Subject: Tube-loading station for our hire fleet

We hire out machines to packaging firms for seasonal work. We now need a six-axis robot arm on its own cabinet stand, which takes plastic tubes from a feeder and sets them upright in a holder on the same stand. We would buy about 500 a year. Every customer's crew handles them differently, and seldom gently. Cost matters as for a middle-class product, but a breakdown on hire hurts more.

The tubes are 16 mm across, 150 mm long and weigh 10 g. Two must stand 260 mm apart, closed ends down and 1,032 mm above the floor, where another machine lifts them out from above. We need two tubes every 10 seconds. The station must report that each is fully seated, and put right one that sticks. Spoilt tubes need a place in the stand.

The feeder may stand on any side, so the arm must turn at least 210° each way. It must grip upright tubes up to 850 mm from its turning axis, 200 mm above its mounting surface. Rated payload is 7 kg, tool included. Customers also fit their own tools, so the flange must follow ISO 9409-1-31.5-4-M5. The arm must also fit our benches, which have M8 threads on a 205 mm square.

The stand goes into gaps 420 mm wide and 1,000 mm long. Two people must be able to roll it there, so keep it under 220 kg. We may drill the floor. An emergency stop must not tip the station, and neither a stop nor a loss of air or power may drop a tube.

It works indoors, to IP40, from a separate controller of 200 V and 2 kW and from air at 5 bar. No cable or hose may hang outside the arm between base and forearm. Our fitters must be able to change drive belts on site.

**Design reasoning**

## What the brief asks of the arm

A gripped tube lies about 290 mm ahead of the wrist centre. To grip at 850 mm out and 200 mm up, with the shoulder 400 mm up, the wrist must reach √(559² + 193²) = 591 mm. I choose an upper arm of 340 mm and a forearm of 370 mm with a 50 mm offset: 340 + √(370² + 50²) = 713 mm. The elbow then still has a bend of 68°. Links a fifth shorter would reach only 571 mm.

The hard load cases are the arm stretched level with its payload, and the emergency stop.

## Main choices

| Question | Chosen | Alternative | Why it loses |
|---|---|---|---|
| Standing firm | 360 mm wide stand, anchored | Free-standing | An emergency stop of about 1,500 N m against 197 kg needs feet 2 × 1,500 / 1,933 = 1.55 m apart; the gap is 0.42 m |
| Motors J1 to J5 | Beside the joint, on belts | In line with it | At J1 and J4 it blocks the reducer's bore, where the cables pass; at J2 a 750 W motor would stand out by its 124 mm |
| End stop of J1 | Pin that drags a loose ring | Pin against a fixed stop | Allows less than one turn; the brief asks for 420° |
| Cables at J1 | Free loop in the cabinet | Held right under the base | 240° over 0.23 m is 1,040°/m; the cable bears 360 |
| Tool | Two grippers and a pusher | One gripper and a pusher | A second trip to the feeder takes about 0.6 s of the 1.5 s in hand |

## Six joints and their torque

Strain wave reducers have little play, and those of J1 and J4 let the cables through their middle. Torque at the joint is motor × belt × reducer × 0.7, capped by the reducer's rating. For J2 that is 2.4 × 50/28 × 50 × 0.7 = 150 N m.

| Joint | Motor, belt teeth, reducer | Needs, N m | Gives, N m (peak) | Speed, °/s |
|---|---|---|---|---|
| J1 | 750 W, 28:48, 50:1 | no weight | 137 (402) | 360 |
| J2 | 750 W, 28:50, 50:1 | 142 | 150 (450) | 401 |
| J3 | 400 W, 30:48, 50:1 | about 60 | 73 (216) | 450 |
| J4 | 100 W, 24:48, 50:1 | about 10 | 22 (56) | 337 |
| J5 | 100 W, 40:40, 80:1 | about 10 | 18 (51) | 450 |
| J6 | 50 W, direct, 50:1 | load's offset | 5.6 (17) | 720 |

The needs are estimates, with 7 kg at the flange on top of the tool. At J2 the payload makes 7 × 9.81 × 0.795 = 55 N m and the arm with its tool about 87. J2's reducer is rated at 178 N m, and its brake holds 3.2 × 50 × 50/28 = 286.

J2, J3 and J5 are forks: a reducer on one side, a thin bearing on a hollow hub on the other. J2's is 100 × 125 × 13. The bearing's inner ring floats, so the reducer alone locates the link. At its waist the upper arm is roughly a 110 × 76 mm box with 6 mm walls. J2's peak bends it with 450,000 / 62,000 = 7 MPa, against about 50 that sand-cast A356 bears in fatigue, so stiffness and casting set the wall, not strength.

## Turning more than once round

J1 turns 240° each way. Its stop pin drags a loose ring until a striker meets one of two long rubber buffers. J2 and J3 have a 16 mm pin in a curved groove with a buffer at each end. At J2 the peak presses that buffer with 450 / 0.082 = 5.5 kN.

The cable trunk drops from a split entry into the cabinet, turns at 70 mm radius and rises along J1's axis through a plastic sleeve. About 232 + 220 + 477 = 929 mm is free to twist: 240 / 0.93 = 258°/m. Above J1 the trunk runs through the hollow hubs, with cables on the arm's right and belts on its left. Eight 3 mm hoses and two switch leads come out at the forearm and pass the wrist in a clipped loop.

## Holding and seating a tube

Springs close the grippers with 40 N, and air opens them. At a friction of 0.15 that holds at least 6 N, against a tube's weight of 0.1 N. Vees in the fingers centre the tube. It is laid against bevelled cheeks and lowered into a 16.5 mm seat with a 2 mm lead-in.

A sensor looks up through the seat's floor. A tube stuck in the mouth stands 18 mm too high, which the sensor tells apart. The pusher comes down on each tube with 3 mm of stroke to spare.

## Pieces at 500 a year

| Pieces | Material and process | What that asks of the shape |
|---|---|---|
| Base, shoulder, upper arm, elbow, forearm, wrist housing | A356, sand cast round a core, milled | Hollow links with openings for the core; a fork's two bores cut in one clamping |
| Arm covers, terminal cover | ABS, injection moulded | 2 to 3 mm walls, about 1° draft; the terminal cover's cable holes are drilled |
| Input shafts, tool flange | C45, turned | Locating diameters on the joint's axis |
| Most of tool and fixture, port block, wrist plate | 6061-T6, milled or turned | Dowels where position counts |
| Motor plates | S235, laser-cut | Slots to tension the belt |
| Frame | S235 tube 50 × 3, sawn and welded | Pads faced in one plane after welding |
| Top plate | S235, laser-cut, milled to 19 mm | Full M8 threads for the base |
| Panels, bin | DC01, 1.5 mm, laser-cut; bin folded | 6.6 mm holes take up the frame's scatter |
| Cable sleeves | Acetal, turned | Flared free end |
| Buffers | Polyurethane, 95 Shore A, cut from sheet | One flat outline |

Motors, reducers, bearings, belts, pulleys, grippers, slides, valves, castors and feet are bought.

## Assembly and service

The frame is welded, faced and coated. The base comes with J1 built in. The trunk is threaded while the shoulder is still empty. Upper arm and elbow are set between their forks, and each reducer goes in from the left. Forearm, wrist, plugs and covers follow, then tool, fixture, terminal cover, bin and side panels.

On site the castors roll the stand, and the feet then lift them 1 mm clear. Four slotted brackets are let down to the floor and anchored with M12. J1's belt is tensioned from the cabinet, through four capped holes in the top plate.

## Check against the brief

The fence, seals, hose guard and spare belts called for below aren't in the model that follows yet. All four hold up its release, as the belts must go round the harness at assembly.

| Target | Verdict |
|---|---|
| 500 a year, middle cost | Processes suit the number; not costed, for which supplier quotes are needed |
| Rough crews, few breakdowns | Not shown: the life of reducers, bearings and belts has to be worked out, and knocks and tipping while rolled tested |
| 7 kg, tool included | Not sure yet: J2 has only 5% in hand while lifting, on estimated masses; the arm must be weighed, and J2's torque and heat measured under full load |
| Tubes at 850 mm, feeder on any side | Met in front and on both long sides, elbow still bent 68°; missed behind the tube fixture, which bars the way. Can the feeder keep to the other three sides? |
| 210° each way | Met, 240° |
| Two tubes in 10 s | To be tested; planned moves add up to 8.5 s |
| 260 mm apart, 1,032 mm high | Met: seats 2 × 130 mm apart, 672 + 360 mm above the floor |
| Seating reported, stuck tube cured | Missed for a tube less than 6.5 mm too high: the sensor is set to 64 mm and a seated tube lies at 57.5. The setting must come closer; then both are to be tested |
| Place for spoilt tubes | Met, bin behind the rear window |
| Gap 420 × 1,000 mm | Met by the stand: 900 long, 360 wide, about 380 over swivelled castors; the arm reaches past its edges, so a fence with a door switch that stops it must enclose its whole reach, which takes floor beyond the gap. Is that floor free? |
| Under 220 kg, rolled by two | Mass met by estimate, 197 kg; rolling to be tested |
| No tipping | Only when anchored; a stop of an estimated 1,500 N m pulls an anchor with about 7 kN, to be tested once an anchor rated for that in the customer's concrete is chosen |
| No dropped tube | Met by the springs, 6 N against about 0.5 N in a stop; full-speed stop to be tested |
| Flange | Met: four M5 on a 31.5 mm circle, 20 mm recess, 5 mm pin hole |
| Benches | Bolts fit, but missed on a closed bench top: the cable loop needs an opening under the base and about 350 mm of free depth. May the benches be cut open there? |
| IP40 | Met at the cabinet's 24 V terminals, to which its open windows would lead: a cover screwed to their board shuts them in, and its cable holes leave 0.6 mm. Missed at the arm, as gaps at running faces and covers are up to 2 mm and the test wire is 1 mm: seals must close all that lead inside, and one that turns with the trunk must replace the brush under the base, which lets the wire through too. This costs some friction, and the arm is then to be tested |
| 200 V, 2 kW; 5 bar | Voltage and air met; the motors' ratings add up to 2,150 W, so the controller must limit the sum |
| Nothing hanging behind the forearm | Met; the wrist's hose loop can still snag, so a guard for it, not drawn yet, must be added before release |
| Belts changed on site | J2, J3 and J5 met; J1 and J4 fall short, as the harness must first be unplugged and drawn back. Each needs a spare belt laid round its harness at assembly, good for one change; where it is stowed has to be worked out |

Other points stay open. J6 turns 7 kg continuously only up to 5.6 / 68.7 = 0.08 m off its axis; do the customers' tools keep within that? The stops of J2 and J3 catch the rated load from about a quarter of full speed, and J1's from three quarters; the controller must prevent faster overruns. After a hit the joint is taken apart, the buffer changed and the casting inspected. J5's reducer sizes must be confirmed with its supplier. The first harness must prove its twisting life on a rig, above all at J4, where 200° over 0.58 m makes 345°/m of the 360 it bears.

design.py (build123d, millimetres) builds the pieces and their assembly, and ends with product, the parts list, where each made piece names the folder of its shop programs. Its other words: bodies: what moves as one, the first standing still; joins: how the copies of a body hold; joints: a tree, each at 0 in the pose drawn; stops: copies that meet at the end of a range; couples: gears, screws, belts and cables; followers: pushed along until they touch; cables: drawn only; order: each copy with the way it comes from, and how far; show: about six seconds of the product at work; stands: false if it is held, hung or bolted down; mounted: what a wall, door or bench holds; yearly: how many are made in a year; spec: the ratings, loads, sizes and flows of such a product; drives: what moves each axis; tools: tool points with their payload. Part 1 of 6:

FILE: design.py
"""Tube-loading station: a 7 kg six-axis arm with a three-branch tool, on a cabinet stand with a tube fixture."""
import functools
import math
from collections import namedtuple

from build123d import *


CUT, KEEP = Mode.SUBTRACT, Mode.INTERSECT
X, Y, Z = Vector(1, 0, 0), Vector(0, 1, 0), Vector(0, 0, 1)
FLIP = Rot(180, 0, 0)
PITCH = {3: 0.5, 4: 0.7, 5: 0.8, 6: 1, 8: 1.25, 10: 1.5, 12: 1.75, 16: 2}  # ISO 261
CLEARANCE = {3: 3.4, 4: 4.5, 5: 5.5, 6: 6.6, 8: 9, 10: 11}  # ISO 273, medium
HEAD = {3: 5.5, 4: 7, 5: 8.5, 6: 10, 8: 13, 10: 16}  # ISO 4762
COUNTERBORE = {3: 6, 4: 8, 5: 10, 6: 11, 8: 15}
HEX_KEY = {3: 2.5, 4: 3, 5: 4, 6: 5, 8: 6, 10: 8}
DRAFT = 1  # of the moulded covers, in degrees
TAPER = math.tan(math.radians(DRAFT))


def frame(origin, z, x):
    return Plane(origin, x_dir=x, z_dir=z).location


def polar(radius, angle, centre=(0, 0)):
    return centre[0] + radius * math.cos(math.radians(angle)), centre[1] + radius * math.sin(math.radians(angle))


def ring(pcd, count, start=0):
    return [polar(pcd / 2, start + 360 * k / count) for k in range(count)]


def grid(xs, ys):
    return [(x, y) for x in xs for y in ys]


def both(size):
    return -size, size


class Screws:
    """A pattern of like screws. Each face lies on the tapped piece with z toward the heads; grip is what the heads clamp.
    through: the thickness of the tapped piece, where the thread runs right through it."""

    def __init__(self, name, faces, spots, d, length, grip, through=None, kind="ISO4762"):
        self.name, self.spots, self.d, self.length, self.grip, self.through, self.kind = name, spots, d, length, grip, through, kind
        self.faces = faces if isinstance(faces, list) else [faces]
        self.depth = through or math.ceil(length - grip + 1.5 * PITCH[d])
        self.mouths = [face * Pos(x, y) for face in self.faces for x, y in spots]
        self.copies = [f"{name}-{k + 1}" for k in range(len(self.mouths))]

    def on(self, *faces):
        """The same pattern on other faces, such as a piece's own origin."""
        return Screws(self.name, list(faces), self.spots, self.d, self.length, self.grip, self.through, self.kind)

    def placed(self, link):
        screw = make_screw(self.kind, self.d, self.length)
        return [link * mouth * Pos(0, 0, self.grip) * screw for mouth in self.mouths]


class Dowels:
    """A pattern of like dowels. The face lies on the piece that they stand in, with z toward the piece that slips over them."""

    def __init__(self, name, face, spots, d, length, sunk=None):
        self.name, self.faces, self.spots, self.d, self.length, self.sunk = name, [face], spots, d, length, sunk or length / 2
        self.depth, self.reach = self.sunk + 1, length - self.sunk + 1  # of the blind holes in the two pieces
        self.shut = length - self.sunk + 0.1  # the depth of a slot that shuts a dowel in
        self.mouths = [face * Pos(x, y) for x, y in spots]
        self.copies = [f"{name}-{k + 1}" for k in range(len(spots))]

    def on(self, face):
        return Dowels(self.name, face, self.spots, self.d, self.length, self.sunk)

    def slot(self, z):
        """The last dowel only clocks its piece, in a slot that points at the pilot or at the other dowel."""
        return self.mouths[-1] * Pos(0, 0, z) * slot(2, self.d + SLIP)

    def placed(self, link):
        pin = make_dowel(self.d, self.length)
        return [link * mouth * Pos(0, 0, -self.sunk) * pin for mouth in self.mouths]


# ---------------------------------------------------------------- axes and pose
TABLE = 672  # floor to the arm's mounting face
SHOULDER_HEIGHT, UPPER_ARM, ELBOW_OFFSET, FOREARM, WRIST = 400, 340, 50, 370, 85
POSE = {"J1": 83, "J2": 0, "J3": 131, "J4": -32, "J5": -2, "J6": 32}
RANGE = {"J1": (-240, 240), "J2": (-115, 125), "J3": (0, 156), "J4": (-200, 200), "J5": (-120, 120), "J6": (-360, 360)}
WORLD = Location()
BASE = Pos(0, 0, TABLE)  # the base's front looks along -y
AT_J2 = BASE * Pos(0, 0, SHOULDER_HEIGHT) * Rot(0, 0, POSE["J1"] - 90)  # shoulder: x ahead, belts toward +y, cables toward -y
ARM = AT_J2 * Rot(0, POSE["J2"], 0)
ELBOW = ARM * Pos(0, 0, UPPER_ARM) * Rot(0, POSE["J3"] - 90, 0)
FORE = ELBOW * Pos(0, 0, ELBOW_OFFSET) * Rot(POSE["J4"], 0, 0)
HAND = FORE * Pos(FOREARM, 0, 0) * Rot(0, POSE["J5"], 0)
TOOL = HAND * Pos(WRIST, 0, 0) * Rot(POSE["J6"], 0, 0)

# ---------------------------------------------------------------- drives
# Strain wave units: the flange's lower face is z = 0, the output face z = outz, the input end z = low.
Reducer = namedtuple("Reducer", "name ratio od ft pcd n m body depth outz low bore shaft outd opcd on om ind ipcd inn im torque grams")
UNIT_40 = Reducer("hollow unit 40, 50 to 1, 137 N m, bore 46", 50, 175, 14, 158, 12, 6, 140, 40, 30, -48, 46, 55, 118, 88, 12, 6, 64, 55, 6, 4, (137, 402), (5236, 1540, 660))
UNIT_40_STRONG = UNIT_40._replace(name="hollow unit 40, high-torque series, 50 to 1, 178 N m, bore 46", torque=(178, 523))  # for J2; it has the same sizes
UNIT_32 = Reducer("hollow unit 32, 50 to 1, 76 N m, bore 36", 50, 147, 11, 132, 12, 5, 115, 32.5, 25, -39.5, 36, 44, 97, 70, 12, 5, 54, 45, 6, 4, (76, 216), (3060, 900, 400))
UNIT_20 = Reducer("hollow unit 20, 50 to 1, 25 N m, bore 21", 50, 95, 8, 84, 12, 3, 74, 25.5, 19, -31.5, 21, 26, 62, 46, 8, 4, 34, 27.5, 6, 3, (25, 56), (938, 276, 120))
# J5's is the flat cup unit of size 20 with its output bearing, 70 across and 30 long. It has no input bearing: the arm's own shaft carries its wave generator, and a cap shuts it
UNIT_FLAT = Reducer("flat unit 20, 70 x 30, 80 to 1, 24 N m", 80, 70, 17, 64, 12, 3, 58, 3, 27, 8, 10, 26, 44, 32, 8, 3, 24, 18, 4, 3, (24, 51), (410, 215, 23))
FLAT_PILOT, FLAT_CAM, J5_INPUT_BEARING = 52, 7, (8, 16, 5)  # its spigot for the cap and its wave generator's thickness; one bearing 688 sits in the cap, and one in the output's bore
UNIT_14 = Reducer("short unit 14, high-torque series, 50 to 1, 7 N m", 50, 66, 14, 58, 8, 3, 50, 3, 21, -3, 8, 16, 44, 30, 6, 3, 16, 0, 0, 0, (7, 23), (310, 130, 25))
OUTPUT_PROUD, PILOT = 3, 2  # an output stands this far out of its housing, and this deep in its link
PLAY, HUB_PLAY, BOND = 0.04, 0.1, 0.06  # on the diameter: of spigots and slip fits, of the support hubs, and for the bearings' retaining compound
FLOAT = 0.5  # a support bearing's inner ring slides on its greased hub, this far off the shoulder, so that the reducer alone locates the link
SLIP, TIGHT = 0.03, 0.02  # a dowel's play in the piece that comes off, and its interference in the other
# Servo motors: the flange face is z = 0, the shaft points along +z.
Motor = namedtuple("Motor", "watts torque side spigot pcd m flange shaft reach key stator brake encoder cap grams holds")  # holds: the brake's torque
MOTOR_750 = Motor(750, 2.4, 80, 70, 90, 5, 7, 19, 32, 6, 68, 32, 24, 48, (1500, 650, 620, 130), 3.2)
MOTOR_400 = Motor(400, 1.3, 60, 50, 70, 4, 7, 14, 30, 5, 62, 30, 22, 42, (820, 330, 360, 90), 1.5)
MOTOR_100 = Motor(100, 0.32, 40, 30, 46, 3, 5, 8, 22, 3, 48, 24, 16, 30, (300, 110, 170, 40), 0.32)
MOTOR_50 = Motor(50, 0.16, 40, 30, 46, 3, 5, 8, 22, 3, 36, 24, 13, 30, (210, 75, 170, 40), 0.32)
# Keyed plugs, for power with brake and for the encoder: length, width, height, and the tail from which an angled plug's cable leaves
Plug = namedtuple("Plug", "length width height tail")
STRAIGHT_PLUGS, ANGLED_PLUGS, VALVE_PLUG, PLUG_NOSE = (Plug(13, 10, 12, 0), Plug(11, 8, 12, 0)), (Plug(16, 14, 11, 10), Plug(14, 10, 11, 10)), Plug(16, 9, 14, 0), 3
Tooth = namedtuple("Tooth", "pitch back land depth root tip")
HTD5, HTD3 = Tooth(5, 1.2, 0.57, 1.9, 3, 1.4), Tooth(3, 0.8, 0.38, 1.1, 1.8, 0.8)


class Belt:
    """A belt stage from a reducer's input to the motor that lies along the unit's x. level: the belt's middle on the unit's z."""

    def __init__(self, unit, tooth, width, teeth, wheel, pinion, level):
        self.tooth, self.width, self.teeth, self.wheel, self.pinion, self.level = tooth, width, teeth, wheel, pinion, level
        self.r1, self.r2 = (n * tooth.pitch / math.tau for n in (wheel, pinion))
        self.slant = 0
        for _ in range(8):
            self.run = (teeth * tooth.pitch - self.r1 * (math.pi + 2 * self.slant) - self.r2 * (math.pi - 2 * self.slant)) / 2
            self.slant = math.atan2(self.r1 - self.r2, self.run)
        self.centres = self.run / math.cos(self.slant)
        self.wheel_turn = 90 - math.degrees(self.slant - tooth.pitch / 2 / self.r1)
        self.pinion_turn = 90 - math.degrees(self.slant + (tooth.pitch / 2 - self.run) / self.r2)
        self.at = unit * Pos(0, 0, level)
        self.input_at = unit * Rot(0, 0, self.wheel_turn)
        self.pinion_at = self.at * Pos(self.centres, 0) * Rot(0, 0, self.pinion_turn)


J1_SEAT, J2_SEAT, J3_SEAT, J4_SEAT, J5_SEAT, J6_SEAT = 174, 74, 76, 92, 55, 53  # each unit's z = 0 along its axis
ELBOW_LEAN = 11.5  # of the elbow cover against the upper arm
DOWN_ARM = Vector(-math.sin(math.radians(ELBOW_LEAN)), 0, -math.cos(math.radians(ELBOW_LEAN)))
J1_UNIT, J1_OUT = frame((0, 0, J1_SEAT), Z, -X), Pos(0, 0, J1_SEAT - SHOULDER_HEIGHT)
J2_UNIT = J2_OUT = frame((0, J2_SEAT, 0), -Y, -Z)
J3_UNIT, J3_OUT = frame((0, J3_SEAT, UPPER_ARM), -Y, DOWN_ARM), frame((0, J3_SEAT, 0), -Y, X)
J4_UNIT, J4_OUT = frame((J4_SEAT, 0, ELBOW_OFFSET), X, -Z), frame((J4_SEAT, 0, 0), X, -Z)
J5_UNIT, J5_OUT = frame((FOREARM, J5_SEAT, 0), -Y, -X), frame((0, J5_SEAT, 0), -Y, X)
J6_UNIT, J6_OUT = frame((J6_SEAT, 0, 0), X, Z), frame((J6_SEAT - WRIST, 0, 0), X, Z)
J1_SHAFT = 92  # the input shaft carries J1's pulley this far below the reducer
J1_BELT = Belt(J1_UNIT * Pos(0, 0, -J1_SHAFT), HTD5, 15, 83, 48, 28, -48.5)
J2_BELT = Belt(J2_UNIT, HTD5, 15, 91, 50, 28, -48.5)
J3_BELT = Belt(J3_UNIT, HTD5, 9, 109, 48, 30, -39)
J4_BELT = Belt(J4_UNIT, HTD3, 9, 70, 48, 24, -32)
J5_BELT = Belt(J5_UNIT, HTD3, 6, 135, 40, 40, -11)
J1_MOTOR_FACE, J2_MOTOR_FACE, J3_MOTOR_FACE, J4_MOTOR_FACE, J5_MOTOR_FACE, J6_MOTOR_FACE = 48, 93, 86, 41, 44, 45
J1_MOTOR = J1_UNIT * Pos(J1_BELT.centres, 0, J1_MOTOR_FACE - J1_SEAT) * FLIP
J2_MOTOR = J2_UNIT * Pos(J2_BELT.centres, 0, J2_SEAT - J2_MOTOR_FACE) * FLIP
J3_MOTOR = J3_UNIT * Pos(J3_BELT.centres, 0, J3_SEAT - J3_MOTOR_FACE) * FLIP
J4_MOTOR = J4_UNIT * Pos(J4_BELT.centres, 0, J4_MOTOR_FACE - J4_SEAT)
J5_MOTOR = J5_UNIT * Pos(J5_BELT.centres, 0, J5_SEAT - J5_MOTOR_FACE) * FLIP
J6_MOTOR = frame((J6_MOTOR_FACE, 0, 0), X, Z)
HUB = {"J1": 7, "J2": 8, "J3": 12, "J4": 7, "J5": 7}  # length of the motor pulleys' hubs
Plate = namedtuple("Plate", "motor t back front half corner slots")
J1_PLATE = Plate(MOTOR_750, 5, -45, 40, 61, 24, grid((-35, -12), both(52)))
J2_PLATE = Plate(MOTOR_750, 5, -40, 41, 57, 4, grid(both(26), both(49)))
J3_PLATE = Plate(MOTOR_400, 5, -36, 34, 46, 14, grid((-16, 10), both(38)))
WRIST_PLATE = Plate(MOTOR_100, 3, -21, 21, 35, 4, grid((-8,), both(29)))
SLOT_TRAVEL, J2_TAKE_UP, J2_SHAFT_HOLE, J2_SPIGOT_SEAT = 3, 0.8, 26, (MOTOR_750.spigot + 0.1, 0, 3)

# ---------------------------------------------------------------- base
FOOT, FOOT_T, FOOT_HOLES = 245, 15, 205
BAND_R, BAND_TOP, BARREL_R, BASE_TOP, BASE_WALL = 121, 40, (112, 109), 225, 8  # the barrel tapers for draft
DECK, SEAT_T, BAY_HALF, BAY_TOP = (50, 61), 14, 66, 186
SILL_HALF, SILL_Z = 16, 13.5  # the belt bay's sill is sunk under the end of J1's motor shaft, behind the cover's lip
CHEEK_HALF, CHEEK_FACE, CHEEK_KNEE, CHEEK_TOE = 78, -88, 90, 36
SIDE_COVER_R, SIDE_COVER_Z, SIDE_LINES, KEY_GROOVE = 161, (13, 219), (48, 78, 96), 8.5
REAR_HALF, REAR_FACE, REAR_TOP, REAR_WINDOW = 80, 124, 215, (56, 24, 152)
BOX_HALF, BOX_DEPTH, BOX_Z, BOX_SLOPE, BOX_WALL, BOX_FLANGE = 66, 80, (16, 125), 45, 5, 7
J1_BEARING = (65, 85, 10)
GUARD_R, GUARD_WALL, GUARD_FLOOR, GUARD_TOP, GUARD_SOCKET, GUARD_POST = 44, 2.5, (20.5, 23.5), 42, (21.5, 28), 10  # the cup under J1's pulley
GUARD_NECK = -14  # the guard's neck ends just above the trunk's grommet
FOOT_PAD, BAND_TAB, PAD_RISE, BOX_PANEL, COVER_GRIP = 104, 36, 3, (20, 95, 70, 1.5), (48, 19, 31, 1)

# ---------------------------------------------------------------- shoulder and upper arm
EAR_R, EAR_TIP, EAR_DROP, EAR_IN, EAR_OUT = 100, 67, 94, 48, 98
SKIRT_Z, SKIRT_RIM = BASE_TOP + 1 - SHOULDER_HEIGHT, 192
FLOOR_Z, FLOOR_T = J1_SEAT + UNIT_40.outz - SHOULDER_HEIGHT, 12
SKIRT_TOP = [(-112, -166), (-85, -151), (-50, -135), (10, -105), (50, -112), (65, -119), (112, -150)]
PEDESTAL_HALF, PEDESTAL_OUT, PLINTH_Z = 75, 90, (-163, -148)
HATCH, HOOD_R, HOOD_END, HOOD_NOSE, HOOD_SEAM, HOOD_WALL = (-51, 72), 46.5, -24, (28, -35), 15, 2  # the nose covers the encoder: its radius and its end
HOOD_EDGE = [(HATCH[0] + 1, -137.5), (-36, -132), (HOOD_SEAM, -129)]  # the lower edges of hood and lid
LID_EDGE, HOOD_BOSS = [(HOOD_SEAM, -129), (58, -129), (HATCH[1] - 1, -125.5)], (10, 9)
WEB_HALF, HUB_R, CHEEK_R, WAIST = 46, 80, 96, (24, 178)
FORK_R, FORK_TIP, FORK_IN, FORK_OUT, CROTCH_R = 79, 55, 55, J3_MOTOR_FACE, 112
FORK_LEAN = 1.5  # the fork's draft, from its middle to each face
J3_AXIS = (0, UPPER_ARM)
WALL = 6  # of the large castings
SCALLOPS, SCALLOP_EDGE, SCALLOP_DEPTH = [(76, 35, 133), (75, -106, 120)], 9, 8  # hollows in the sides of the web: diameter, x and z
LEDGE, TINE_PANEL = (16, 186), (6, 255, 2)  # the corner of the ledge between the tines; a sunk panel in each tine: its rim, top and depth
# Support hubs: bearing, then the bore in the ear, flange, its thickness, and the reach from the flange to the bearing
Hub = namedtuple("Hub", "bearing spigot flange t reach")
J2_HUB, J3_HUB, J5_HUB = Hub((100, 125, 13), 106, 132, 6, 14), Hub((80, 100, 10), 85, 108, 5, 12), Hub((40, 52, 7), 44, 62, 4, 8)
J2_HUB_AT = frame((0, -60, 0), -Y, -Z)
J3_HUB_AT = frame((0, -65, UPPER_ARM), -Y, DOWN_ARM)
J5_HUB_AT = frame((FOREARM, -38, 0), -Y, -X)
# A fork's two bores are cut in one clamping. A link's pilot and bearing seat face opposite ways: a datum bore is cut with the first, and the second is clocked on it within 0.02
J2_DATUM, J3_DATUM, J5_DATUM = 62, 50, 14
# Teardrop covers: radii, centre distance, height of the rim and of the crest, screw recesses (x, y, angle)
Teardrop = namedtuple("Teardrop", "r tip length rim crest recesses")
SHOULDER_COVER = Teardrop(EAR_R - 1, EAR_TIP - 1, EAR_DROP, 36, 48, [(-80, 0, 90), (80, 0, 90)])
ELBOW_COVER = Teardrop(FORK_R - 1, FORK_TIP - 1, J3_BELT.centres, 34, 45, [(-61, 0, 90), (94, 48, -8), (94, -48, 8)])
COVER_WALL, FOAM_T, GASKET_T, PILLAR, RECESS_W, RECESS_PITCH = 2.5, 3, 2, 30, 12, 28
FACET_LINE = (1.6, 0.5)  # the edge between two facets is moulded as a line this wide and deep
SHOULDER_FACES = [frame((0, side * EAR_OUT, 0), Y * side, -Z) for side in both(1)]
ELBOW_FACES = [frame((0, side * FORK_OUT, UPPER_ARM), Y * side, DOWN_ARM) for side in both(1)]

# ---------------------------------------------------------------- end stops and origins
# The controller brakes each axis ahead of its limit, and the stops catch what is left. Their buffers are polyurethane of 95 Shore A, and are changed after a hit.
# J2, J3: a pin in the fork runs in a curved groove of the link, and meets a buffer 0.5 degrees behind each limit. The groove confines the buffer, which gives 2.5 degrees.
# Peak torque presses it with 24 MPa at J2 and 19 at J3; it stops the rated load from a quarter of full speed (J2: 13 J, 7 kN), not from full speed
Stop = namedtuple("Stop", "radius angle travel depth")
J2_STOP, J3_STOP, OVERRUN = Stop(82, -125, RANGE["J2"], 16), Stop(67, -45, [end - 90 for end in RANGE["J3"]], 12), 0.5
STOP_PIN, STOP_HEAD, PULLING_THREAD, STOP_PRESS, STOP_BOSS, STOP_SPOT = (16, 38), (20, 4), (6, 10), 0.03, 28, (22, 2)  # the pin's head seats on a spot face in its boss
STOP_GROOVE, STOP_GAP, STOP_FLOOR, BUFFER_L = 18, 1.5, 4, 20  # the groove's width, the room under the pin's tip, and the metal under the groove
J2_STOP_AT = frame((0, J2_STOP.depth - WEB_HALF - STOP_GAP - STOP_PIN[1], 0), -Y, X) * Pos(*polar(J2_STOP.radius, J2_STOP.angle))
J3_STOP_AT = frame((0, J3_STOP.depth + 2 - FORK_IN - STOP_GAP - STOP_PIN[1], UPPER_ARM), -Y, X) * Pos(*polar(J3_STOP.radius, J3_STOP.angle))
J2_STOP_SEAT, J3_STOP_SEAT = -J2_STOP_AT.position.Y - EAR_IN, -J3_STOP_AT.position.Y - FORK_IN
# J1 goes more than once round: a pin under the shoulder drags a loose ring along by its dog, until the striker under the ring's tab meets one of two long buffers.
# These lie in the trench round the reducer's flange, on either side of a lug; each gives 28 mm at 7.5 kN, which takes 100 J: the tool at full speed, the rated load at three quarters
J1_PIN, J1_PIN_SEAT, J1_STOP_R, J1_OVERRUN = (12, 24), 17, 83, 2
RING_R, RING_T, RING_LIFT, RING_PARKED, DOG_R, DOG_ANGLE = 76, 8, 0.5, 70, 88, 98  # the angle lies between the pin's two seats in the dog
STRIKER, STRIKER_L, TRENCH_R, TRENCH_Z, J1_BUFFER, STOP_LUG = (88.5, 98.5, 30), 18, 102.5, J1_SEAT - 2, (89.5, 100.5, 25), (91, 26)
J1_STOP_AT, RING_Z = Pos(0, J1_STOP_R, FLOOR_Z - PILOT) * FLIP, J1_SEAT + UNIT_40.ft + UNIT_40.m
RING_TRAVEL = RANGE["J1"][1] + J1_OVERRUN - 180 + DOG_ANGLE / 2
# The encoders are zeroed with a pin through both links at J1 = 0, J2 = 0 and J3 = 90, and with a key in two facing keyways at J4 = 0;
# J5 and J6 with a square that sits on the tool flange's spigot and dowel and bears on the flat under the forearm
ORIGIN_D, ORIGIN_DEPTH, J1_ORIGIN_R, J2_ORIGIN, J3_ORIGIN, J4_KEYWAY = 4, 6, 105, polar(80, 50), polar(64, 104), (55, 2)
BASE_ORIGIN, SKIRT_ORIGIN = Pos(0, J1_ORIGIN_R, BASE_TOP), Pos(-J1_ORIGIN_R, 0, SKIRT_Z) * FLIP
EAR_ORIGIN, WEB_ORIGIN = (frame((0, -y, 0), -Y, X) * Pos(*J2_ORIGIN) for y in (EAR_IN + 10, WEB_HALF))
FORK_ORIGIN, ELBOW_ORIGIN = (frame((0, -y, z), -Y, X) * Pos(*J3_ORIGIN) for y, z in ((FORK_IN + 8, UPPER_ARM), (FORK_IN - 2, 0)))

# ---------------------------------------------------------------- elbow, forearm and wrist
ELBOW_HALF, ELBOW_TOP, ELBOW_BACK, ELBOW_BELLY, ELBOW_SWEEP, ELBOW_CROWN = 53, 107, -100, 58, 92, 14
CAP_LEAN, CAP_WALL = 36, 3
CAP_AT = Pos(10, 0, ELBOW_TOP) * Rot(0, CAP_LEAN, 0) * frame((0, 0, 0), -X, -Z)  # the cap's seam: x runs down it
VALVE_PAD, HOSE_WINDOW, ELBOW_CHEEK = ELBOW_TOP + 1, (20, 50, -22, 22, 5), 80
CORNER_FLAT, ELBOW_FLAT_X, NECK_FLAT_X, FORE_FLATS_X = (16, 1.2), 58, 135, (193, 313)  # small flats on the links' corner edges
NECK_X, ROOT_X, SIDE_X = J4_SEAT + 1.5, 170, 182
NECK_SECTION, ROOT_SECTION = (51, 41, 57, 56), (53, 41, 61, 53)  # corner y and z, crest y and z
NECK_FLOOR, NECK_WALL = J4_SEAT + UNIT_20.outz + 7, 5
FORE_HALF, FORE_ROOT, FORE_TIP = J5_MOTOR_FACE, (45, 53), (41.5, 47)  # half height at the side face and at the crest
TINE_IN, TINE_BOSS, TINE_SEAT = 34.5, 31.5, J5_SEAT - UNIT_FLAT.ft
CROTCH = [(284, -56), (309, -15), (309, 15), (296, 56)]
SIDE_COVER, SIDE_WALL, SIDE_SCREW = (9, 17), 2, (260, 32)
BELT_COVER, BELT_COVER_RAMP = (20, 34), 22  # rim and crest of the far cover, which rises from the near one's section to clear J5's belt
NEAR_COVER_ROWS = [(SIDE_X, SIDE_COVER), (FOREARM, SIDE_COVER)]  # each row: x, and the heights of rim and crest there
BELT_COVER_ROWS = [(SIDE_X, SIDE_COVER), (SIDE_X + BELT_COVER_RAMP, BELT_COVER), (FOREARM, BELT_COVER)]
J5_CAP_RIM, J5_CAP_TOP, J5_CAP_LIP, J5_FLANGE_T = 2, -6.5, 1, 3  # along the unit's z
J5_INPUT_BEARINGS = (J5_CAP_TOP + J5_CAP_LIP, UNIT_FLAT.outz - FLOAT - J5_INPUT_BEARING[2])
PORT_BLOCK, PORT_FACE, PORT_T, PORT_LEVEL, PORT_RISER, PORT_BORE = (184, 246, 34), -42, 17, -54, 196, 4.2
PORTS = sorted(side * (6.5 + 7.5 * k) for side in both(1) for k in range(4))
AIR_TUBE, AIR_THREAD, AIR_THREAD_L, FITTING_D, FITTING_L = 3, 5, 4.5, 7, 11
OUTLET_L, PORT_SCREWS_X = 17, (204, 239)  # the driver reaches the block's screws through the holes of the bush and the clip above
OUTLET_DEPTH, RISER_DEPTH = PORT_BLOCK[1] - PORT_RISER - 0.5, PORT_FACE - PORT_LEVEL + 1.5
PORT_RISERS = [Pos(PORT_RISER, y, PORT_FACE) for y in PORTS]
PORT_OUTLETS = [frame((PORT_BLOCK[1], y, PORT_LEVEL), X, Z) for y in PORTS]
CLIP_FLAT, CLIP_FACE = (192, 254, -10, 30), 49  # on the forearm's back
BUSH_D, BUSH_BORE, FOREARM_BUSH, TABLE_BUSH, VALVE_BUSH = 10, 7, Pos(PORT_SCREWS_X[0], 0, CLIP_FACE), Pos(0, 620), Pos(70, 320)  # cable bushes
Clip = namedtuple("Clip", "d reach width screw")
HARNESS_CLIP, HOSE_CLIP, MOTOR_CLIP = Clip(22, 20, 12, 5), Clip(14, 14, 9, 4), Clip(9, 12, 9, 4)
TABLE_SOCKET, DUMP_VALVE_AT, DUMP_VALVE = Pos(40, 620), Pos(-22, 320), (60, 26, 32)
DUMP_PORTS = [frame((x, side * DUMP_VALVE[1] / 2, 20), Y * side, X) for x, side in ((10, -1), (-10, -1), (-10, 1))]  # two outlets and the inlet
WRIST_R, WRIST_HALF, NOSE_HALF = 38, 30, 33
WRIST_PAD, WRIST_PAD_THREAD = (27, 20, 42), (4, 8)  # under the nose, for a user's hose clip: its rear edge, half width and face
WRIST_PAD_HOLES = [Pos(36, y, -WRIST_PAD[2]) * FLIP for y in both(10)]
FLANGE_D, FLANGE_PCD, FLANGE_RECESS, FLANGE_PIN = 40, 31.5, (20, 6), (5, 7)  # ISO 9409-1-31.5-4-M5
FLANGE_T = WRIST - J6_SEAT - UNIT_14.outz
FLANGE_AT = frame((0, 0, 0), X, Z)
J1_SLEEVE, J4_SLEEVE, SLEEVE_SPIGOT = (38, 32, 191, 76, 60), (20, 17.5, 68, 35, 22), 4  # outside, bore, length, flange, spigot

# ---------------------------------------------------------------- tool and valves
TOOL_NECK_D, TOOL_NECK_BORE, TOOL_NECK_L, TOOL_NECK_FLOOR = 56, 42, 56, 9
NECK_WINDOW, NECK_WINDOW_TURN, NECK_PIN_HOLE = (12, 44, 20), 25, 5.1
BRANCH_ANGLE, BRANCH_ROOT, BRANCH_L, BRANCH_T, BRACKET_T, BRACKET_HALF = 19, 24, 70, 10, 10, 28
BRANCHES = [Rot(turn, 0, 0) * Pos(TOOL_NECK_L, 0, BRANCH_ROOT) * Rot(0, -BRANCH_ANGLE, 0) for turn in (0, 180)]
SLIDE_STROKE, SLIDE_OUT, SLIDE_H = 20, (12, 0), 22
GRIPPERS = [branch * Pos(26 + out, 0, SLIDE_H) for branch, out in zip(BRANCHES, SLIDE_OUT)]
GRIPPER_L, GRIPPER_H, JAW_Z, JAW_FACE, JAW_STROKE, JAW_PINION = 48, 26, 8, 12, 3, 2
JAWS = [Pos(GRIPPER_L, 0, JAW_Z) * Rot(turn, 0, 0) * frame((0, -JAW_FACE, 0), -Y, X) for turn in (0, 180)]
FINGER_T, FINGER_STEP, FINGER_PAD = 13, 4, (36, 3)  # at the root; each step slopes down at 45 degrees
UPPER_FINGER, UPPER_STEPS, FINGER_NOTCH = (69, 15, 12), (24, 41), (5, 7)  # length, half width of root and tip; the feet of the steps; depth and half width of the notch
LOWER_FINGER, LOWER_STEPS, LOWER_SET = (69, 14, 10), (22, 34), 4  # the lower fingers are set toward their slide
PUSH_BODY, PUSH_PLATE, PUSH_END, PUSH_STROKE = 128, 172, 196, 30
VALVE_PLATE, VALVE_STATIONS, MANIFOLD_H = (-15, 87, 50, 3), (-32, -16, 0, 16, 32), 23
VALVES_AT = Pos(0, 0, VALVE_PAD + VALVE_PLATE[3])
# Under the manifold, in the window: two outlets a valve, of which the grippers' second ones are plugged, two supplies and the socket
VALVE_OUTLETS = [Pos(x, y) * FLIP for x, y in grid((25, 33.5), (-17, -8.5, 8.5, 17))]
VALVE_BLANKS, VALVE_SUPPLIES, VALVE_SOCKET = [Pos(x, 0) * FLIP for x in (25, 33.5)], [Pos(44, y) * FLIP for y in (-4, -15.5)], frame((44, 11.5, 0), -Z, Y)

# ---------------------------------------------------------------- stand and fixture
STAND_HALF, STAND_Y = 180, (-220, 680)
TUBE, TUBE_WALL, FRAME_Z, PAD, SOLE_T = 50, 3, (107, 637), 60, 15
TOP_STOCK, TOP_T = 20, 19  # the top plate is milled on both faces; its pads are cut from the same stock and faced in one plane after welding
PAD_T = TABLE - TOP_T - FRAME_Z[1]
STAND_MID, STAND_LENGTH = sum(STAND_Y) / 2, STAND_Y[1] - STAND_Y[0]
POST_X, POST_Y = STAND_HALF - TUBE / 2, (STAND_Y[0] + TUBE / 2, STAND_Y[1] - TUBE / 2)
RAIL_Z = (FRAME_Z[0] + TUBE / 2, FRAME_Z[1] - TUBE / 2)
END_OPENING, SIDE_OPENING, OPENING_H = 2 * (STAND_HALF - TUBE), STAND_LENGTH - 2 * TUBE, FRAME_Z[1] - FRAME_Z[0] - 2 * TUBE
PANEL_T, PANEL_GAP, PANEL_SET, PANEL_Z, STRIP_W, STRIP_T, STRIP_HOLE = 1.5, 3, 8, sum(FRAME_Z) / 2, 30, 6, (17, 198)
PANEL_HOLE = 6.6  # takes up the welded frame's scatter
END_FACES = [frame((0, y - side * PANEL_SET, PANEL_Z), Y * side, X * -side) for side, y in zip(both(1), STAND_Y)]
SIDE_FACES = [frame((side * (STAND_HALF - PANEL_SET), STAND_MID, PANEL_Z), X * side, Y * side) for side in both(1)]
FRONT_WINDOW, REAR_PANEL_WINDOW, WINDOW_R = (90, 186, 321), (80, 186, 291), 20
SOLE_Z, SOLE, LEVELLER, CASTOR = FRAME_Z[0] - SOLE_T, (100, 270), (-20, -30), (0, 78)
SOLES = [Pos(0, STAND_MID, SOLE_Z) * Rot(0, 0, turn) * Pos(side * (STAND_HALF - SOLE[0] / 2), (SOLE[1] - STAND_LENGTH) / 2) for turn in (0, 180) for side in (1, -1)]
FEET = [sole * Pos(side * LEVELLER[0], LEVELLER[1], -SOLE_Z) for sole, side in zip(SOLES, (1, -1, 1, -1))]
SHELF_Z, SHELF_T, SOCKET_HOLE = FRAME_Z[0] + TUBE, 2, 36  # drill and socket reach the anchors and the feet's lock nuts through the cabinet's floor
# Floor brackets, between the castors: x = 0 is the lower long rail's inner face, and x points out of the stand
FLOOR_BRACKETS = [Pos(0, STAND_MID) * Rot(0, 0, turn) * Pos(STAND_HALF - TUBE, y) for turn in (0, 180) for y in both(100)]
FLOOR_BRACKET, BRACKET_LUG, BRACKET_SLOT = (54, 80, 100, 8, 12), (58, 148), 12  # foot, width, height, thickness and bend radius; the lug's bottom and top; the room for levelling
ANCHOR, ANCHOR_D = Pos(-32, 0), 14  # for an M12 floor anchor
# The top plate is screwed down at its corners, beside each of the base's bolts, and to two buttons behind the base
TOP_PADS = grid(both(STAND_HALF - PAD / 2), (STAND_Y[0] + PAD / 2, STAND_Y[1] - PAD / 2)) + grid(both(STAND_HALF - PAD / 2), both(FOOT_HOLES / 2))
JACK_X, JACK_Y = 80, 140
BUTTONS = grid(both(JACK_X), (JACK_Y,))
SERVICE_OPENING, SERVICE_COVER = (-48, 64, -58, 100, 20), (-62, 78, -66, 108, 5)  # under the base: hands reach the trunk, its clip and J1's guard from the cabinet
# The trunk hangs in a free loop in the cabinet, from the service cover: it turns in a grommet on J1's axis, and is held in an entry under the base's clip. The loop ends above the front window
J1_LOOP_R, J1_LOOP_LOW, J1_LOOP_SPAN = 70, FRONT_WINDOW[2] + 20, 55
GROMMET_HOLE, GROMMET_BORE, GROMMET_FLANGE = 35, 28, (42, 2.2)
ENTRY_AT, ENTRY_H, ENTRY_SPREAD, ENTRY_SQUEEZE = Pos(0, J1_LOOP_SPAN), 10, 1.4, 0.2  # in the entry, the leads lie this many times as far apart as in the bundle
# The trunk's leads: their diameters, and their places beside its line. The bundle's middle lies LAY_MIDDLE beside that line
LEAD_D = {**dict.fromkeys(("J1", "J2", "J3"), (6, 3)), **dict.fromkeys(("J4", "J5", "J6"), (4, 3)), "air": (6, 6), "valves": (4,)}
LAY = {"J2": ((-4, 9), (4, 8)), "J3": ((-6.1, 3), (-5.3, -5.6)), "J4": ((-6.15, -2.1), (-2, -5.6)), "J5": ((-2.05, -2.1), (2, -5.6)), "J6": ((2.05, -2.1), (5.3, -5.6)),
       "air": ((0, 3), (6.1, 3)), "valves": ((6.15, -2.1),)}
LAY_MIDDLE = 2.5
BIN, BIN_Y, BIN_NOTCH = (190, 240, 117), 470, (60, 21)
BOARD_X, BOARD_T, BOARD_SIZE, ANGLE = 64, 10, (200, 300), (25, 5)
BOARD_AT = frame((BOARD_X, 245, SHELF_Z + SHELF_T), X, Y)  # between the room that the trunk's loop swings in and the bin
TERMINAL_COVER, TERMINAL_EARS = (55, 14, 276, 52), (64, (60, 230))  # on the board: half width, bottom, top and height; x and y of its screws
TERMINAL_CABLES, TERMINAL_LEVEL, TERMINAL_PLAY = [(160, 5), (172, 3), (184, 3), (196, 3)], 20, 0.6  # y and diameter of each cable, and their height over the board; the play keeps out a 1 mm wire
WASHER = {5: (5.3, 10, 1), 10: (10.5, 20, 2)}  # ISO 7089
GUIDE_BLOCK, GUIDE_X = (70, 30, 15), 139
FIXTURE = BASE * Pos(0, 540, 0)
FIXTURE_HALF, FIXTURE_T, FIXTURE_POST, SHELVES, SPACER_X = 155, 12, (80, 40), (309, 333), 118
BAR_W, BAR_T, FIXTURE_TOP, HEAD_H, BLOCK_T = 60, 20, 507, 69, 22
BAR_X, BAR_Z, TRACK_X = FIXTURE_HALF - BAR_W / 2, SHELVES[1] + FIXTURE_T, 130
# Blocks on the bars: bottom, top, thickness, heights of the screws
NEST, TALL_GUIDE, SHORT_GUIDE, STOP_BLOCK = (354, 378, 44, (364,)), (378, 432, BLOCK_T, (385, 424)), (378, 412, BLOCK_T, (385,)), (416, 435, BLOCK_T, (424,))
BLOCK_SCREWS_X, HEAD_HOLES = (115, 145), [(146, 456), (146, 492), (118, 474)]
DEFLECTOR_T, DEFLECTOR = 12, [(0, 390), (10, 390, 2), (17, 352, 2), (8, 350, 2), (5, 368, 3.5), (0, 368)]  # out from the right bar, and up
EDGE_PAD = (6, 368, 390)  # on the left bar
WORK_D, WORK_L = 16, 150  # the packaging tube
SEAT_D, SEAT_Y, SEAT_Z, SEAT_EYE = WORK_D + 0.5, -BAR_T / 2 - BLOCK_T - WORK_D / 2 - 1, NEST[1] - 18, 10  # a tube stands here on its closed end, which a sensor sees through the floor
SEATS = [Pos(x, SEAT_Y) for x in both(TRACK_X)]
SEAT_LEAD, SIGHT_Z, SIGHT_HOLES, SIGHT_SLOT = 2, 368, (12, 4), (5, 3)  # the left and the right seat's sight hole; width and depth of the slot under the left one
TRACK = [(12, 3), (6, 6)]  # width and depth of a guide's track, and of the groove in its floor
# Two cheeks flank each track. Their bevels back the tube, and lead it into the seat's cone: width, height, thickness, bevel
GUIDE_CHEEK, GUIDE_CHEEK_Z = (19, 21, 7, 4), 401
GUIDE_CHEEKS = [frame((x, -BAR_T / 2 - BLOCK_T, GUIDE_CHEEK_Z), -Y, X * side) * Pos(TRACK[0][0] / 2, 0) for x, side in grid(both(TRACK_X), both(1))]
UPRIGHT, UPRIGHT_Z = (15, 25), (390, 786)
# The sensors' 1.5 mm beam clears the eye by 4 degrees all round. They are set to 64 mm: a seated tube lies at 57.5, one that sticks in the mouth at 75.5
SENSOR_BLOCK, SENSOR_HALF, SENSOR_STEP = (83, 108, 21), 49, (9, 5)  # the step takes the clamping screw
SENSOR_X, SENSOR_Z, SENSOR_SHANK, SENSOR_FLAT = SENSOR_BLOCK[1], SHELVES[0] - 9, (6, 29), 0.5
SENSOR_SIDES = [Rot(0, 0, turn) for turn in (0, 180)]  # the left block and sensor are the right ones turned round
SENSORS = [Pos(0, SEAT_Y, SENSOR_Z) * side * Pos(SENSOR_X, 0) for side in SENSOR_SIDES]


def recess_spots(cover):
    return [polar(side * RECESS_PITCH / 2, angle, (x, y)) for x, y, angle in cover.recesses for side in both(1)]


def output_spots(unit):
    if unit is UNIT_14:
        return [polar(unit.opcd / 2, quarter + turn) for quarter in (90, 180, 270) for turn in both(15)]
    return ring(unit.opcd, unit.on, 180 / unit.on)


def output_screws(joint, at, unit, length, grip):
    return Screws(f"{joint} output screw, thread lock", at * Pos(0, 0, unit.outz), output_spots(unit), unit.om, length, grip)


def output_dowel(joint, at, unit, length):
    """Slips to the bottom of the output's hole, so that no press bears on the crossed rollers; the link's blind slot shuts it in like a key."""
    return Dowels(f"{joint} output dowel", at * Pos(0, 0, unit.outz), [(unit.opcd / 2, 0)], unit.om, length, unit.om + 2)


def input_screws(name, at, unit, length, grip):
    return Screws(name, at * Pos(0, 0, unit.low) * FLIP, ring(unit.ipcd, unit.inn), unit.im, length, grip)


def motor_screws(joint, at, motor, length, through):
    return Screws(f"{joint} motor screw, thread lock", at * FLIP, ring(motor.pcd, 4, 45), motor.m, length, motor.flange, through)


# ---------------------------------------------------------------- screw patterns, each in its link's coordinates
S_BASE = Screws("Base bolt", WORLD, grid(both(FOOT_HOLES / 2), both(FOOT_HOLES / 2)), 8, 30, FOOT_T - 1, TOP_T)
BASE_DOWELS, DOWEL_SLIP = [(-76, -111), (111, 76)], 6 + SLIP  # the foot has a hole for the first and a slot for the second
S_J1 = Screws("J1 flange screw", J1_UNIT, ring(UNIT_40.pcd, 12), 6, 25, UNIT_40.ft, SEAT_T)
S_J1_SHAFT = input_screws("J1 shaft screw, thread lock", J1_UNIT * Rot(0, 0, J1_BELT.wheel_turn + 30), UNIT_40, 12, 6)
S_J1_PULLEY = input_screws("J1 pulley screw, thread lock", J1_BELT.input_at, UNIT_40, 10, 5)
S_J1_MOTOR = motor_screws("J1", J1_MOTOR, MOTOR_750, 12, J1_PLATE.t)
S_J1_PLATE = Screws("J1 plate screw, thread lock", J1_MOTOR, J1_PLATE.slots, 5, 16, J1_PLATE.t, DECK[1] - J1_MOTOR_FACE)
DRIVER_HOLES = [Pos(mouth.position.X, mouth.position.Y) for mouth in S_J1_PLATE.mouths]  # in the top plate: J1's belt is tensioned from the cabinet
DRIVER_PLUGS = [place * Pos(0, 0, -TOP_T) * FLIP for place in DRIVER_HOLES]

S_GUARD = Screws("J1 guard screw, thread lock", Pos(0, 0, J1_MOTOR_FACE) * FLIP, ring(108, 3), 4, 40, J1_MOTOR_FACE - GUARD_FLOOR[0], DECK[1] - J1_MOTOR_FACE)
S_SIDE_COVER = Screws("J1 cover screw", frame((CHEEK_FACE, 0, 0), -X, -Y), grid(both(72), (110, 205)), 4, 10, 3)
S_SIDE_TOE = Screws("J1 cover toe screw", frame((-FOOT / 2, 0, 0), -X, -Y), grid(both(72), (27,)), 4, 10, 3)
BOX_AT = frame((0, REAR_FACE, 0), Y, -X)  # the connector box: y up, z away from the base
BOX_END = Pos(0, sum(BOX_Z) / 2, BOX_DEPTH)
BOX_LID = Pos(0, BOX_Z[1], BOX_DEPTH) * Rot(-BOX_SLOPE, 0, 0) * Pos(0, 50, 0)
END_PLATE, LID, PCB, PCB_LIFT, BOARD_PLUGS = (124, 100, 5), (124, 88, 3), (88, 34, 1.6), 8, 27
PCB_AT = BOX_LID * Pos(0, -12, -PCB_LIFT) * FLIP
SOCKETS, SOCKET_D, AIR_INLETS, FINE_THREAD = [(-25, 0), (25, 10)], 30, [(12, -26), (32, -26)], (12, 1)
POWER_CUTOUT = (35, 60, 2)  # for a bulkhead housing of size 10 B, EN 175301-801
S_BOX = Screws("Connector box screw", BOX_AT, grid(both(73), (30, 110, 188)), 4, 12, BOX_FLANGE - 1)
S_END_PLATE = Screws("Connector plate screw", BOX_END, grid(both(56), both(44)), 4, 12, END_PLATE[2], 9)
S_POWER = Screws("Power socket screw", BOX_END * Pos(*SOCKETS[0], END_PLATE[2]), grid(both(16), both(41.5)), 4, 8, 4, END_PLATE[2])
S_SOCKET = Screws("Socket screw", BOX_END * Pos(*SOCKETS[1], END_PLATE[2]), grid(both(15), both(15)), 3, 8, 3, END_PLATE[2])
EARTHS = [Pos(24, 35, END_PLATE[2]), Pos(2, 33) * FLIP * Rot(0, 0, 90)]  # for the plant's earth outside, and the harness's inside
S_EARTH = Screws("Earth screw", [BOX_END * place for place in EARTHS], [(0, 0)], 4, 6, 1, END_PLATE[2])
S_LID = Screws("Battery lid screw", BOX_LID, grid(both(56), both(36)), 4, 10, LID[2], 9)
S_PCB = Screws("Board screw", PCB_AT, grid(both(39), both(12)), 3, 5, PCB[2])
S_PCB_POST = Screws("Board post screw", BOX_LID * Pos(0, -12), S_PCB.spots, 3, 6, LID[2])
S_BATTERY = Screws("Battery screw", BOX_LID * Pos(0, 19) * FLIP, grid(both(38), (0,)), 3, 5, 2, LID[2])
S_J1_OUT = output_screws("J1", J1_OUT, UNIT_40, 20, FLOOR_T)
S_J1_SLEEVE = Screws("J1 sleeve screw", Pos(0, 0, FLOOR_Z + FLOOR_T), ring(68, 2), 3, 8, 3, FLOOR_T)
S_J2 = Screws("J2 flange screw", J2_UNIT * Pos(0, 0, UNIT_40.ft) * FLIP, [p for k, p in enumerate(ring(UNIT_40.pcd, 12)) if k % 6], 6, 25, UNIT_40.ft, 12)
S_J2_BLOCK = Screws("J2 block screw", S_J2.faces, ring(UNIT_40.pcd, 2), 6, 40, UNIT_40.ft + 15, 12)
S_J2_OUT = output_screws("J2", J2_OUT, UNIT_40, 20, 12)
S_J2_HUB = Screws("J2 hub screw", J2_HUB_AT, ring(120, 6, 30), 5, 16, J2_HUB.t, 12)
S_J2_PULLEY = input_screws("J2 pulley screw, thread lock", J2_BELT.input_at, UNIT_40, 10, 5)
S_J2_MOTOR = motor_screws("J2", J2_MOTOR, MOTOR_750, 12, J2_PLATE.t)
S_J2_PLATE = Screws("J2 plate screw, thread lock", J2_MOTOR, J2_PLATE.slots, 5, 16, J2_PLATE.t, 13)
S_HOOD = Screws("Hood screw", frame((0, -EAR_IN, 0), -Y, X), [(-12, -123), (6, -114), (24, -114), (42, -118)], 4, 20, 10)
S_J3 = Screws("J3 flange screw", J3_UNIT * Pos(0, 0, UNIT_32.ft) * FLIP, [p for k, p in enumerate(ring(UNIT_32.pcd, 12)) if k != 6], 5, 20, UNIT_32.ft, 10)
S_J3_BLOCK = Screws("J3 block screw", S_J3.faces, [(-UNIT_32.pcd / 2, 0)], 5, 25, UNIT_32.ft + 5, 10)
S_J3_OUT = output_screws("J3", J3_OUT, UNIT_32, 16, 9)
S_J3_HUB = Screws("J3 hub screw", J3_HUB_AT, ring(98, 6, 30), 4, 12, J3_HUB.t, 10)
S_J3_PULLEY = input_screws("J3 pulley screw, thread lock", J3_BELT.input_at, UNIT_32, 10, 5)
S_J3_MOTOR = motor_screws("J3", J3_MOTOR, MOTOR_400, 12, J3_PLATE.t)
S_J3_PLATE = Screws("J3 plate screw, thread lock", J3_MOTOR, J3_PLATE.slots, 5, 16, J3_PLATE.t, 11)
S_J4 = Screws("J4 flange screw", J4_UNIT, ring(UNIT_20.pcd, 12), 3, 16, UNIT_20.ft)
S_J4_OUT = output_screws("J4", J4_OUT, UNIT_20, 12, 7)
S_J4_SLEEVE = Screws("J4 sleeve screw", frame((NECK_FLOOR, 0, 0), X, -Z), ring(28, 2), 3, 8, 3, 5)
S_J4_PULLEY = input_screws("J4 pulley screw, thread lock", J4_BELT.input_at, UNIT_20, 10, 6)
S_J4_MOTOR = motor_screws("J4", J4_MOTOR, MOTOR_100, 8, WRIST_PLATE.t)
S_J4_PLATE = Screws("J4 plate screw, thread lock", J4_MOTOR * Pos(0, 0, WRIST_PLATE.t) * FLIP, WRIST_PLATE.slots, 5, 12, WRIST_PLATE.t)
S_CAP = Screws("Elbow cap screw", CAP_AT, grid((32, 152), both(39)), 4, 10, CAP_WALL)
S_ROOT = Screws("Forearm screw", frame((ROOT_X, 0, 0), X, Y), grid(both(49), (-22, 0, 22)), 5, 20, SIDE_X - ROOT_X)
S_J5 = Screws("J5 flange screw", J5_UNIT * Pos(0, 0, UNIT_FLAT.ft) * FLIP, ring(UNIT_FLAT.pcd, UNIT_FLAT.n), 3, 25, UNIT_FLAT.ft + J5_CAP_RIM, TINE_SEAT - TINE_BOSS)
S_J5_OUT = output_screws("J5", J5_OUT, UNIT_FLAT, 8, 4)
S_J5_HUB = Screws("J5 hub screw", J5_HUB_AT, ring(54, 4, 45), 3, 10, J5_HUB.t, TINE_SEAT - TINE_BOSS)
S_J5_SHAFT = input_screws("J5 shaft screw, thread lock", J5_BELT.input_at, UNIT_FLAT, 8, J5_FLANGE_T)
S_J5_MOTOR = motor_screws("J5", J5_MOTOR, MOTOR_100, 8, WRIST_PLATE.t)
S_J5_PLATE = Screws("J5 plate screw, thread lock", J5_MOTOR, WRIST_PLATE.slots, 5, 12, WRIST_PLATE.t, 9)
S_J6 = Screws("J6 flange screw", J6_UNIT, ring(UNIT_14.pcd, 8, 22.5), 3, 20, UNIT_14.ft, J6_SEAT - J6_MOTOR_FACE)
S_J6_MOTOR = motor_screws("J6", J6_MOTOR, MOTOR_50, 12, J6_SEAT - J6_MOTOR_FACE)
S_NOSE = Screws("Wrist plate screw", frame((J6_MOTOR_FACE, 0, 0), X, Y), grid(both(23), both(31)), 4, 16, J6_SEAT - J6_MOTOR_FACE)
S_J6_OUT = output_screws("J6", J6_OUT, UNIT_14, 10, 6)
P_SHOULDER = Screws("Shoulder cover pillar", SHOULDER_FACES, recess_spots(SHOULDER_COVER), 4, 6, 0, kind="pillar")
P_ELBOW = Screws("Elbow cover pillar", ELBOW_FACES, recess_spots(ELBOW_COVER), 4, 6, 0, kind="pillar")
P_FORK = Screws(P_ELBOW.name, ELBOW_FACES[1], P_ELBOW.spots[2:], 4, 6, 0, kind="pillar")  # on the belt side, the others stand on the block
S_SHOULDER_COVER = Screws("Shoulder cover screw", [face * Pos(0, 0, PILLAR) for face in SHOULDER_FACES], P_SHOULDER.spots, 4, 8, COVER_WALL, kind="ISO7380")
S_ELBOW_COVER = Screws("Elbow cover screw", [face * Pos(0, 0, PILLAR) for face in ELBOW_FACES], P_ELBOW.spots, 4, 8, COVER_WALL, kind="ISO7380")
FORE_FACES = [frame((0, side * FORE_HALF, 0), Y * side, X) for side in both(1)]
S_FORE_COVER = Screws("Forearm cover screw", FORE_FACES, grid((SIDE_SCREW[0],), both(SIDE_SCREW[1])), 3, 8, SIDE_WALL)
S_PORT = Screws("Port block screw, thread lock", Pos(0, 0, PORT_FACE), grid(PORT_SCREWS_X, (0,)), 3, 12, WALL)
S_VALVE_PLATE = Screws("Valve plate screw, thread lock", Pos(0, 0, VALVE_PAD), grid((67, 82), both(20)), 4, 10, VALVE_PLATE[3])
S_MANIFOLD = Screws("Manifold screw", VALVES_AT, grid((14, 28), both(44)), 3, 25, MANIFOLD_H - 1, VALVE_PLATE[3])
S_J2_CLIP = Screws("Shoulder clip screw", frame((0, -EAR_IN - 10, 0), -Y, X), [(56, -84)], 5, 10, 2, 10)
S_J3_CLIP = Screws("Arm clip screw", frame((0, -FORK_IN - 8, UPPER_ARM), -Y, DOWN_ARM) * Rot(0, 0, 90), [(20, -96)], 5, 10, 2, 8)
S_BASE_CLIP = Screws("Base clip screw", Pos(0, 88, DECK[0]) * FLIP, [(HARNESS_CLIP.reach, 0)], 5, 10, 2, DECK[1] - DECK[0])
S_ELBOW_CLIP = Screws("Elbow clip screw, thread lock", CAP_AT * Rot(0, 0, 90), [(43.5, -58)], 5, 10, 2)
S_J4_CLIP = Screws("Motor cable clip screw, thread lock", frame((0, -4, 0), -Y, X), [(266, 17)], 4, 10, 2)
RETAINER_AT = frame((J6_MOTOR_FACE - MOTOR_50.stator - MOTOR_50.brake / 2 - 0.75, -MOTOR_50.side / 2, 0), -Y, X)  # midway between the two cables of J6's motor
S_RETAINER = Screws("Plug retainer screw, thread lock", RETAINER_AT, grid((0,), both(10.25)), 3, 20, STRAIGHT_PLUGS[0].height + 3)
S_FORE_CLIP = Screws("Forearm clip screw, thread lock", frame((PORT_SCREWS_X[1], 0, CLIP_FACE), Z, -Y), [(0, 0)], 4, 8, 2, 9)
S_TOOL_CLIP = Screws("Tool clip screw, thread lock", Rot(0, 0, 225 + NECK_WINDOW_TURN) * frame((TOOL_NECK_D / 2, 0, 14), X, -Y), [(0, 0)], 4, 8, 2, 8)
S_TOOL = Screws("Tool screw", FLANGE_AT, ring(FLANGE_PCD, 4, 45), 5, 16, TOOL_NECK_FLOOR, FLANGE_T)
S_BRACKET = Screws("Bracket screw", FLANGE_AT * Pos(0, 0, TOOL_NECK_L), [polar(24.5, side + turn) for side in both(90) for turn in both(15)], 4, 16, BRACKET_T)
S_SLIDE = Screws("Slide screw", BRANCHES, grid((24, 60), both(23)), 3, 10, 4, BRANCH_T)
S_GRIPPER = Screws("Gripper screw", GRIPPERS, grid((13, 33), (0,)), 4, 25, GRIPPER_H - 6)
S_FINGER = Screws("Finger screw, thread lock", [gripper * jaw for gripper in GRIPPERS for jaw in JAWS], grid((6.5, 13.5), (0,)), 3, 12, 7)
S_PUSH = Screws("Push cylinder screw", frame((TOOL_NECK_L + BRACKET_T, 0, 0), -X, Z), grid(both(5), (0,)), 4, 16, BRACKET_T)
S_PUSHER = Screws("Pusher screw", frame((PUSH_PLATE, 0, 0), X, Z), grid(both(5), (0,)), 4, 20, 15)
S_TOP = Screws("Top plate screw", Pos(0, 0, TABLE - TOP_T), TOP_PADS + BUTTONS, 10, 30, TOP_T, PAD_T, "ISO10642")
S_SERVICE = Screws("Service cover screw", Pos(0, 0, -TOP_T) * FLIP, grid((-55, 71), (-85, 45)), 5, 8, PANEL_T, kind="ISO7380")
LUG_FACE = frame((0, 0, 78), X, Y)
S_FLOOR = Screws("Floor bracket screw", [place * LUG_FACE for place in FLOOR_BRACKETS], grid(both(20), (0,)), 10, 25, FLOOR_BRACKET[3] + WASHER[10][2], SOLE_T)
GUIDES = [Pos(x, -(FOOT + GUIDE_BLOCK[1]) / 2 - 1) for x in both(GUIDE_X)]
S_GUIDE = Screws("Guide block screw", GUIDES, grid(both(20), (0,)), 8, 20, 6, TOP_T)
S_DUMP = Screws("Dump valve screw", DUMP_VALVE_AT, grid(both(23), (0,)), 4, 40, DUMP_VALVE[2])
S_CASTOR = Screws("Castor screw", [sole * Pos(*CASTOR) * FLIP for sole in SOLES], grid(both(27), both(47)), 8, 16, 4, SOLE_T, "ISO7380")
S_END_PANEL = Screws("End panel screw", END_FACES, grid(both(END_OPENING / 2 - STRIP_HOLE[0]), both(STRIP_HOLE[1])), 5, 8, PANEL_T, STRIP_T, "ISO7380")
S_SIDE_PANEL = Screws("Side panel screw", SIDE_FACES, grid(both(SIDE_OPENING / 2 - STRIP_HOLE[0]), both(STRIP_HOLE[1])), 5, 8, PANEL_T, STRIP_T, "ISO7380")
S_BOARD = Screws("Mounting board screw", Pos(0, 0, -BOARD_T), grid(both(70), (16,)), 5, 16, BOARD_T + WASHER[5][2], ANGLE[1])
S_RAIL = Screws("Rail screw", WORLD, grid((0,), (12, 238)), 5, 10, 1, BOARD_T, "ISO7380")
S_TERMINAL = Screws("Terminal cover screw", WORLD, grid(both(TERMINAL_EARS[0]), TERMINAL_EARS[1]), 4, 10, COVER_WALL, BOARD_T, "ISO7380")
S_FIXTURE = Screws("Fixture bolt", WORLD, grid(both(65), both(45)), 8, 30, FIXTURE_T, TOP_T)
S_POST_FOOT = Screws("Post foot screw", Pos(0, 0, FIXTURE_T) * FLIP, grid(both(25), (0,)), 6, 16, 5)
S_POST_TOP = Screws("Post top screw", Pos(0, 0, SHELVES[0]), S_POST_FOOT.spots, 6, 25, FIXTURE_T)
S_BAR = Screws("Fixture bar screw", Pos(0, 0, BAR_Z) * FLIP, grid(both(SPACER_X + 6), both(5)), 5, 45, BAR_Z - SHELVES[0])
BAR_FACE = frame((0, -BAR_T / 2, 0), -Y, X)
S_BLOCK = Screws("Fixture block screw", BAR_FACE, [(side * x, z) for side in both(1) for x, z in grid(BLOCK_SCREWS_X, NEST[3] + TALL_GUIDE[3])], 5, 25, BLOCK_T - 6)
S_HEAD = Screws("Head plate screw", BAR_FACE, [(side * x, z) for side in both(1) for x, z in HEAD_HOLES], 5, 16, FIXTURE_T - 6)
S_UPRIGHT = Screws("Upright screw", frame((0, BAR_T / 2, 0), Y, -X), grid((TRACK_X,), (405, 440)), 5, 35, UPRIGHT[1])
S_DEFLECTOR = Screws("Deflector screw", frame((FIXTURE_HALF, 0, 0), X, Y), grid((0,), (374, 384)), 3, 12, 6)
S_EDGE_PAD = Screws("Edge pad screw", Rot(0, 0, 180) * S_DEFLECTOR.faces[0], S_DEFLECTOR.spots, 3, 8, 2.5)
S_SENSOR = Screws("Sensor block screw", Pos(0, 0, SHELVES[0]), grid(both(95), both(12)), 4, 20, FIXTURE_T)
SENSOR_SEAT = Pos(-SENSOR_STEP[0] / 2, 0, SHELVES[0] - SENSOR_BLOCK[2] + SENSOR_STEP[1] - SENSOR_Z) * FLIP
S_TUBE_SENSOR = Screws("Tube sensor screw", [place * SENSOR_SEAT for place in SENSORS], [(0, 0)], 3, 6, 1.5, 5)  # its tip bears on the flat of the sensor's shank
S_CHEEK = Screws("Guide cheek screw", [place * FLIP for place in GUIDE_CHEEKS], grid((12,), both(5)), 3, 20, 16)

# ---------------------------------------------------------------- dowels
D_J1, D_J2, D_J3 = output_dowel("J1", J1_OUT, UNIT_40, 16), output_dowel("J2", J2_OUT, UNIT_40, 16), output_dowel("J3", J3_OUT, UNIT_32, 12)
D_J4, D_J5 = output_dowel("J4", J4_OUT, UNIT_20, 10), output_dowel("J5", J5_OUT, UNIT_FLAT, 8)
D_ROOT = Dowels("Forearm dowel", S_ROOT.faces[0], grid(both(49), (11,)), 5, 12)
D_NOSE = Dowels("Wrist plate dowel", S_NOSE.faces[0], grid((0,), both(30)), 4, 10)
